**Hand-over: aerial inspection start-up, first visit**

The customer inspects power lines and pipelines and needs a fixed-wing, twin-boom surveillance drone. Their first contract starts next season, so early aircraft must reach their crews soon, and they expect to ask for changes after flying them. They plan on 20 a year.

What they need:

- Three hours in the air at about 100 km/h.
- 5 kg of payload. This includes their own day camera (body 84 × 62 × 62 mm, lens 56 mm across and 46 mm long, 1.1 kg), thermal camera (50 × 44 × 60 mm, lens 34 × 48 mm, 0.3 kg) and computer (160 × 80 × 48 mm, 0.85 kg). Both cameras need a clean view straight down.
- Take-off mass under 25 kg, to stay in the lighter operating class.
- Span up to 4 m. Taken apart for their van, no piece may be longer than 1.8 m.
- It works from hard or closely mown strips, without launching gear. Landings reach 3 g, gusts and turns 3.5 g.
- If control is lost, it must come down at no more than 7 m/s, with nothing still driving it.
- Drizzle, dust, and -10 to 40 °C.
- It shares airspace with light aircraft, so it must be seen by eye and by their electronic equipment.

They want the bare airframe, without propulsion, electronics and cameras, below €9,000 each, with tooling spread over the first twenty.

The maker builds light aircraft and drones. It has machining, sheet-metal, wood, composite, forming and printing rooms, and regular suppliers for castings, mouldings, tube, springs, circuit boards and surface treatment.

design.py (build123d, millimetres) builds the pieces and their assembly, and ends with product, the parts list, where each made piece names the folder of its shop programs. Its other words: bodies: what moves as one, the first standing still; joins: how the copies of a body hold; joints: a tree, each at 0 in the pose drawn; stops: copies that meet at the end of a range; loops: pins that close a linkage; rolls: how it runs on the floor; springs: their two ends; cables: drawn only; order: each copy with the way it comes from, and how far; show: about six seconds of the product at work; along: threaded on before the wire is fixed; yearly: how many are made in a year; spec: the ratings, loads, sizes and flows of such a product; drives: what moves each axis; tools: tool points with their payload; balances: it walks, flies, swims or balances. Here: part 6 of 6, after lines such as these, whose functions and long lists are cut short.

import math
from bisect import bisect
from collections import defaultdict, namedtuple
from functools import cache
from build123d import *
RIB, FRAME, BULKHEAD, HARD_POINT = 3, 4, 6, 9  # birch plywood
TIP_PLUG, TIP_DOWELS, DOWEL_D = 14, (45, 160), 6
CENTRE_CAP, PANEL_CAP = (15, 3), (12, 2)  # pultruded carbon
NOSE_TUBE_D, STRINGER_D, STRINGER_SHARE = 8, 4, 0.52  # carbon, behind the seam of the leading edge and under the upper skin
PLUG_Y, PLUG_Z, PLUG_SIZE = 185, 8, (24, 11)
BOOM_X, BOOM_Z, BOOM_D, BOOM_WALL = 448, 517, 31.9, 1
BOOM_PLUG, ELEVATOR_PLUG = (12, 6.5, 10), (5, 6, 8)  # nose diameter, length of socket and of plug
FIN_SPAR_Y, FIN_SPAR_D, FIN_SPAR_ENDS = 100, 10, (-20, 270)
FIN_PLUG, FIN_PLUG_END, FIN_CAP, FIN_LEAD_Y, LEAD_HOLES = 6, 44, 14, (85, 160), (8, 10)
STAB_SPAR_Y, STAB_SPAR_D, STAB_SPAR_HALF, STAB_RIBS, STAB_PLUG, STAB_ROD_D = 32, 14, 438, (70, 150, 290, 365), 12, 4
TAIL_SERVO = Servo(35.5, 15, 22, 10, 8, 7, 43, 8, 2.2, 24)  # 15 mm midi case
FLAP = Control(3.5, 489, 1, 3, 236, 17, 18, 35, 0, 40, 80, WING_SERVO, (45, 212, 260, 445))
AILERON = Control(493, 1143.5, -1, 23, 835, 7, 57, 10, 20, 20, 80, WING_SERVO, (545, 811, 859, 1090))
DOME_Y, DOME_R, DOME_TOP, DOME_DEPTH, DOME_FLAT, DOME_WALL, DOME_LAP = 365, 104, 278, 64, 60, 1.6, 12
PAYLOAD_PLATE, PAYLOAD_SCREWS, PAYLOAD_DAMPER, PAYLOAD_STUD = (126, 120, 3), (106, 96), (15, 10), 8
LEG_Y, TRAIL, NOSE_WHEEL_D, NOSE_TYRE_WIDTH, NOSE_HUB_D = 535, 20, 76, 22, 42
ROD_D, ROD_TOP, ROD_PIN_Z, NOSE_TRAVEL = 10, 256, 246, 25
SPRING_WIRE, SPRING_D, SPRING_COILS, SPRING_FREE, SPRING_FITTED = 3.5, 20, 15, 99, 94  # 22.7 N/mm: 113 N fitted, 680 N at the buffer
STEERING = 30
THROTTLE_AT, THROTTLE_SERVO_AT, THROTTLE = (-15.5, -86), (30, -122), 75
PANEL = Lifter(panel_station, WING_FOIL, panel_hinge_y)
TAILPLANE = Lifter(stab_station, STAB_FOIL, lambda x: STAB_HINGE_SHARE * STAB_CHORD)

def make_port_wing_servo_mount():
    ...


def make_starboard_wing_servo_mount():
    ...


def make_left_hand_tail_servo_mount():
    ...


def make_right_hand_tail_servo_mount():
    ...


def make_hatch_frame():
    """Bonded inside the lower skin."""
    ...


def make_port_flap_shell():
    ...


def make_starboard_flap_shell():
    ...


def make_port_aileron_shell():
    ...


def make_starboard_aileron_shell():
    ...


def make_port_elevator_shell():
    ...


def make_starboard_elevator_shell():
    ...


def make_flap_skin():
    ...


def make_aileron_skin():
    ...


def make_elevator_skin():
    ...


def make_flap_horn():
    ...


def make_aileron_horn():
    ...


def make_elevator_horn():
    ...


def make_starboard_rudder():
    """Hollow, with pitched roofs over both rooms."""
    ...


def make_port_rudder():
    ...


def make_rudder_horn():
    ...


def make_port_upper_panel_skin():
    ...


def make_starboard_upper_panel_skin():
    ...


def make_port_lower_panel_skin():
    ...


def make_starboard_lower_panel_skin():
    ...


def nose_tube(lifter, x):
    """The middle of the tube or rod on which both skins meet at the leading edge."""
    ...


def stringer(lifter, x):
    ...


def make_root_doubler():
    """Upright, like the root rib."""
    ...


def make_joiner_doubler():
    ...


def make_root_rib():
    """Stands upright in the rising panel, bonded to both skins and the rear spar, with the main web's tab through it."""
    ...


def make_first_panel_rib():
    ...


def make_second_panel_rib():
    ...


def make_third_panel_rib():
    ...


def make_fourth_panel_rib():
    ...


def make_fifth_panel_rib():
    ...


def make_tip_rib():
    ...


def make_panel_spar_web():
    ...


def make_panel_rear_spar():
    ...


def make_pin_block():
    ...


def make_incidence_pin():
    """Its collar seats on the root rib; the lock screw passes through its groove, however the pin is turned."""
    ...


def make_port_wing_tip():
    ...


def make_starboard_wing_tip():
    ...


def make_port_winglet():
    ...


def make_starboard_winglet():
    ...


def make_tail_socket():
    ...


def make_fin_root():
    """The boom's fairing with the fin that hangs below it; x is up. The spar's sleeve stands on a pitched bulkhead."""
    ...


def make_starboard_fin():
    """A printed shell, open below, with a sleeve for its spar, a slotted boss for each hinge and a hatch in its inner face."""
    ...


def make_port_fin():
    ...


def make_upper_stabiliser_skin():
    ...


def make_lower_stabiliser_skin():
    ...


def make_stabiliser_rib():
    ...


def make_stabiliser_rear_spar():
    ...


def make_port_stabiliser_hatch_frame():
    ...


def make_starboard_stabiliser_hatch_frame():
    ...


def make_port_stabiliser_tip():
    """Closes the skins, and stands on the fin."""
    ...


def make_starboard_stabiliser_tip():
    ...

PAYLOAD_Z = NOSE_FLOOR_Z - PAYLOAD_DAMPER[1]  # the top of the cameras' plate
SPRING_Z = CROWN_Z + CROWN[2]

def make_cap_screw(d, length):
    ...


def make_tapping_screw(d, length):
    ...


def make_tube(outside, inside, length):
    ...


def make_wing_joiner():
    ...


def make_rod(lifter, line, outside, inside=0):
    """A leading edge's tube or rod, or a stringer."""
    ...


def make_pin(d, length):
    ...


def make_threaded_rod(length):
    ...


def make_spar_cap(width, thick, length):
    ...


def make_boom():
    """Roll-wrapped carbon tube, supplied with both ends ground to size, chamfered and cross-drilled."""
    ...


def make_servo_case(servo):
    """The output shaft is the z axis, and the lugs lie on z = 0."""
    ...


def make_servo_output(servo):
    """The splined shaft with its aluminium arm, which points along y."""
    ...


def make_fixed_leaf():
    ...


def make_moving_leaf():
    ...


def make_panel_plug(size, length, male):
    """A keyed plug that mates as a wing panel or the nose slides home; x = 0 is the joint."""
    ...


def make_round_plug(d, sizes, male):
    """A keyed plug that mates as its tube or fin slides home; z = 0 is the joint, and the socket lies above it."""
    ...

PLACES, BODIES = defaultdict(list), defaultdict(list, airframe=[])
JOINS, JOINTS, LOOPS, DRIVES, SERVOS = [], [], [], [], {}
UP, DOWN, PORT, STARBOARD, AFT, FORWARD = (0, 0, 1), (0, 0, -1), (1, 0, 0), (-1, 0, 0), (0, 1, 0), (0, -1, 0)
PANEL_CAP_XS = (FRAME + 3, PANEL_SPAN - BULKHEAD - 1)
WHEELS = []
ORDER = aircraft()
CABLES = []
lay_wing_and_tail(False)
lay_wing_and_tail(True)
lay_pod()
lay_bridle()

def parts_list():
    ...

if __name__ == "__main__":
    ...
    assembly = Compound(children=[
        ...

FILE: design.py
        *[at * make_fin_root() for at in PLACES["Fin root"]],  # Fin root
        *[at * make_tail_socket() for at in PLACES["Tail socket"]],  # Tail socket
        *[at * make_tube(FIN_SPAR_D, FIN_SPAR_D - 2, FIN_SPAR_ENDS[1] - FIN_SPAR_ENDS[0]) for at in PLACES["Fin spar"]],  # Fin spar
        *[at * make_port_fin() for at in PLACES["Port fin"]],  # Port fin
        *[at * make_port_rudder() for at in PLACES["Port rudder"]],  # Port rudder
        *[at * make_rudder_horn() for at in PLACES["Rudder horn"]],  # Rudder horn
        *[at * make_fixed_leaf() for at in PLACES["Hinge leaf"]],  # Hinge leaf
        *[at * make_moving_leaf() for at in PLACES["Hinge flap"]],  # Hinge flap
        *[at * make_right_hand_tail_servo_mount() for at in PLACES["Right hand tail servo mount"]],  # Right hand tail servo mount
        *[at * make_servo_case(TAIL_SERVO) for at in PLACES["Midi servo"]],  # Midi servo
        *[at * make_servo_output(TAIL_SERVO) for at in PLACES["Midi servo arm"]],  # Midi servo arm
        *[at * make_tapping_screw(2.2, 9.5) for at in PLACES["Tapping screw 2.2x9.5"]],  # Tapping screw 2.2x9.5
        *[at * make_cap_screw(3, 16) for at in PLACES["Cap screw M3x16"]],  # Cap screw M3x16
        *[at * make_round_plug(LEAD_HOLES[0] - 0.2, ELEVATOR_PLUG, True) for at in PLACES["Elevator plug"]],  # Elevator plug
        *[at * make_boom() for at in PLACES["Boom"]],  # Boom
        *[at * make_round_plug(BOOM_D - 2 * BOOM_WALL - 0.2, BOOM_PLUG, True) for at in PLACES["Boom plug"]],  # Boom plug
        *[at * make_cap_screw(4, 10) for at in PLACES["Pin screw M4x10, nylon patch"]],  # Pin screw M4x10, nylon patch
        *[at * make_cap_screw(4, 20) for at in PLACES["Cap screw M4x20, nylon patch"]],  # Cap screw M4x20, nylon patch
        *[at * make_starboard_fin() for at in PLACES["Starboard fin"]],  # Starboard fin
        *[at * make_starboard_rudder() for at in PLACES["Starboard rudder"]],  # Starboard rudder
        *[at * make_left_hand_tail_servo_mount() for at in PLACES["Left hand tail servo mount"]],  # Left hand tail servo mount
        *[at * make_lower_stabiliser_skin() for at in PLACES["Lower stabiliser skin"]],  # Lower stabiliser skin
        *[at * make_stabiliser_rear_spar() for at in PLACES["Stabiliser rear spar"]],  # Stabiliser rear spar
        *[at * make_rod(TAILPLANE, nose_tube, STAB_ROD_D) for at in PLACES["Stabiliser nose rod"]],  # Stabiliser nose rod
        *[at * make_stabiliser_rib() for at in PLACES["Stabiliser rib"]],  # Stabiliser rib
        *[at * make_tube(STAB_SPAR_D, STAB_SPAR_D - 2, 2 * STAB_SPAR_HALF) for at in PLACES["Stabiliser spar"]],  # Stabiliser spar
        *[at * make_port_stabiliser_hatch_frame() for at in PLACES["Port stabiliser hatch frame"]],  # Port stabiliser hatch frame
        *[at * make_starboard_stabiliser_hatch_frame() for at in PLACES["Starboard stabiliser hatch frame"]],  # Starboard stabiliser hatch frame
        *[at * make_upper_stabiliser_skin() for at in PLACES["Upper stabiliser skin"]],  # Upper stabiliser skin
        *[at * make_port_stabiliser_tip() for at in PLACES["Port stabiliser tip"]],  # Port stabiliser tip
        *[at * make_round_plug(LEAD_HOLES[1] - 0.2, ELEVATOR_PLUG, False) for at in PLACES["Elevator receptacle"]],  # Elevator receptacle
        *[at * make_port_elevator_shell() for at in PLACES["Port elevator shell"]],  # Port elevator shell
        *[at * make_elevator_horn() for at in PLACES["Elevator horn"]],  # Elevator horn
        *[at * make_elevator_skin() for at in PLACES["Elevator skin"]],  # Elevator skin
        *[at * make_starboard_stabiliser_tip() for at in PLACES["Starboard stabiliser tip"]],  # Starboard stabiliser tip
        *[at * make_starboard_elevator_shell() for at in PLACES["Starboard elevator shell"]],  # Starboard elevator shell
        *[at * make_cap_screw(4, 30) for at in PLACES["Cap screw M4x30, nylon patch"]],  # Cap screw M4x30, nylon patch
        *[at * make_port_lower_panel_skin() for at in PLACES["Port lower panel skin"]],  # Port lower panel skin
        *[at * make_spar_cap(*PANEL_CAP, PANEL_CAP_XS[1] - PANEL_CAP_XS[0]) for at in PLACES["Panel spar cap"]],  # Panel spar cap
        *[at * make_panel_spar_web() for at in PLACES["Panel spar web"]],  # Panel spar web
        *[at * make_rod(PANEL, nose_tube, NOSE_TUBE_D, NOSE_TUBE_D - 1) for at in PLACES["Panel nose tube"]],  # Panel nose tube
        *[at * make_rod(PANEL, stringer, STRINGER_D, STRINGER_D - 1) for at in PLACES["Panel stringer"]],  # Panel stringer
        *[at * make_first_panel_rib() for at in PLACES["First panel rib"]],  # First panel rib
        *[at * make_second_panel_rib() for at in PLACES["Second panel rib"]],  # Second panel rib
        *[at * make_third_panel_rib() for at in PLACES["Third panel rib"]],  # Third panel rib
        *[at * make_fourth_panel_rib() for at in PLACES["Fourth panel rib"]],  # Fourth panel rib
        *[at * make_fifth_panel_rib() for at in PLACES["Fifth panel rib"]],  # Fifth panel rib
        *[at * make_tip_rib() for at in PLACES["Tip rib"]],  # Tip rib
        *[at * make_root_rib() for at in PLACES["Root rib"]],  # Root rib
        *[at * make_root_doubler() for at in PLACES["Root doubler"]],  # Root doubler
        *[at * make_joiner_doubler() for at in PLACES["Joiner doubler"]],  # Joiner doubler
        *[at * make_panel_rear_spar() for at in PLACES["Panel rear spar"]],  # Panel rear spar
        *[at * make_wing_joiner() for at in PLACES["Wing joiner"]],  # Wing joiner
        *[at * make_pin_block() for at in PLACES["Pin block"]],  # Pin block
        *[at * make_incidence_pin() for at in PLACES["Incidence pin"]],  # Incidence pin
        *[at * make_panel_plug(PLUG_SIZE, 12, True) for at in PLACES["Wing plug"]],  # Wing plug
        *[at * make_hatch_frame() for at in PLACES["Hatch frame"]],  # Hatch frame
        *[at * make_port_upper_panel_skin() for at in PLACES["Port upper panel skin"]],  # Port upper panel skin
        *[at * make_pin(DOWEL_D, BULKHEAD + TIP_PLUG) for at in PLACES["Tip dowel"]],  # Tip dowel
        *[at * make_port_wing_tip() for at in PLACES["Port wing tip"]],  # Port wing tip
        *[at * make_port_winglet() for at in PLACES["Port winglet"]],  # Port winglet
        *[at * make_flap_skin() for at in PLACES["Flap skin"]],  # Flap skin
        *[at * make_flap_horn() for at in PLACES["Flap horn"]],  # Flap horn
        *[at * make_port_flap_shell() for at in PLACES["Port flap shell"]],  # Port flap shell
        *[at * make_port_wing_servo_mount() for at in PLACES["Port wing servo mount"]],  # Port wing servo mount
        *[at * make_tapping_screw(2.9, 9.5) for at in PLACES["Tapping screw 2.9x9.5"]],  # Tapping screw 2.9x9.5
        *[at * make_threaded_rod(60) for at in PLACES["Pushrod M3x60"]],  # Pushrod M3x60
        *[at * make_port_aileron_shell() for at in PLACES["Port aileron shell"]],  # Port aileron shell
        *[at * make_aileron_horn() for at in PLACES["Aileron horn"]],  # Aileron horn
        *[at * make_aileron_skin() for at in PLACES["Aileron skin"]],  # Aileron skin
        *[at * make_starboard_lower_panel_skin() for at in PLACES["Starboard lower panel skin"]],  # Starboard lower panel skin
        *[at * make_starboard_upper_panel_skin() for at in PLACES["Starboard upper panel skin"]],  # Starboard upper panel skin
        *[at * make_starboard_wing_tip() for at in PLACES["Starboard wing tip"]],  # Starboard wing tip
        *[at * make_starboard_winglet() for at in PLACES["Starboard winglet"]],  # Starboard winglet
        *[at * make_starboard_flap_shell() for at in PLACES["Starboard flap shell"]],  # Starboard flap shell
        *[at * make_starboard_wing_servo_mount() for at in PLACES["Starboard wing servo mount"]],  # Starboard wing servo mount
        *[at * make_starboard_aileron_shell() for at in PLACES["Starboard aileron shell"]],  # Starboard aileron shell
    ])

CONTROLS = {"port aileron": 10, "starboard aileron": -30, "port elevator": -25, "starboard elevator": -25, "port rudder": 25, "starboard rudder": -25}
product = {
    "name": "Twin-boom fixed-wing surveillance drone",
    "yearly": 20,
    "pieces": parts_list(),
    "bodies": dict(BODIES),
    "joins": JOINS,
    "joints": JOINTS,
    "loops": LOOPS,
    "stops": [{"joint": "nose fork", "at": 0, "between": ["Stroke pin-1", "Steering tube-1"]}, {"joint": "nose fork", "at": NOSE_TRAVEL, "between": ["Nose rod-1", "Nose buffer-1"]}],
    "springs": [{"copy": "Nose spring-1", "from": ["nose fork", [0, LEG_Y, SPRING_Z]], "to": ["steering", [0, LEG_Y, SPRING_Z + SPRING_FITTED]]}],
    "drives": DRIVES,
    "rolls": {"along": list(FORWARD), "wheels": WHEELS},
    "balances": True,  # it flies; on the ground it stands on its three wheels
    # The rated payload includes the cameras, their plate and their computer, which weigh 2.4 kg.
    "tools": [{"on": "Payload plate-1", "at": [0, DOME_Y, PAYLOAD_Z - PAYLOAD_PLATE[2]], "payload_kg": 5}],
    # Rails: two 7.4 V 24 Ah batteries (the optional generator is not fitted) are charged through the socket beside the main switch, whose two poles
    #   cut every rail, and meet through ideal diodes for 20 A on the power board. Each of these has a fuse of its own there, and no two plugs with different pins are alike:
    #   7.4 V, 5 A, to each flap, aileron, steering and throttle servo, and 4 A to each elevator and rudder servo, which is their stall current; their drivers
    #     and encoders are inside them, and their pulses come from the autopilot through the board;
    #   7.4 V, 2 A, to the ignition, through the termination receiver's contact and the outside switch, either of which stops the engine;
    #   7.4 V, 1.5 A, to the data link, the same to the telemetry radio, 1 A to the strobe and 0.5 A to each lamp;
    #   7.4 V, 2.6 A, to each of two 5 V 3 A converters that work down to 5.4 V, one for each supply input of the autopilot, which feeds transponder,
    #     air data sensor, navigation receiver, modem and recorder by their data leads, 8.7 W at most;
    #   7.4 V, 7.5 A, to the payload computer, which feeds both cameras and the airband radio.
    # The Hall sensor's lead goes to the ignition, which passes the engine's speed to the autopilot. The termination receiver, on its own cell, is commanded
    #   through its antenna on the keel or by the autopilot; it cuts the ignition, and fires the parachute upward 2 s later by its own clock, as the Hall sensor goes dead with the ignition.
    # Nose, panels, booms and stabiliser unplug as they come off; the centre wing's loom unplugs at the saddle connector.
    "cables": CABLES,
    "order": ORDER,
    "show": [
        {"move": {**CONTROLS, "steering": STEERING}, "seconds": 1},
        {"move": {**{name: -angle - 2 * AILERON.droop * ("aileron" in name) for name, angle in CONTROLS.items()}, "steering": -STEERING}, "seconds": 1},
        {"move": {**{name: -AILERON.droop * ("aileron" in name) for name in CONTROLS}, "steering": 0, "port flap": -20, "starboard flap": -20, "throttle": THROTTLE / 2, "propeller": 720},
         "light": True, "seconds": 1},
        {"move": {"roll": 1200, "propeller": 5040, "port elevator": -15, "starboard elevator": -15, "port flap": -FLAP.droop, "starboard flap": -FLAP.droop}, "seconds": 3, "steady": True},
    ],
    "spec": {"size": [3600, 2186.5, 874.5], "grams": 22200, "volts": 7.4, "watts": 75, "run_hours": 3, "rpm": 7500},
}
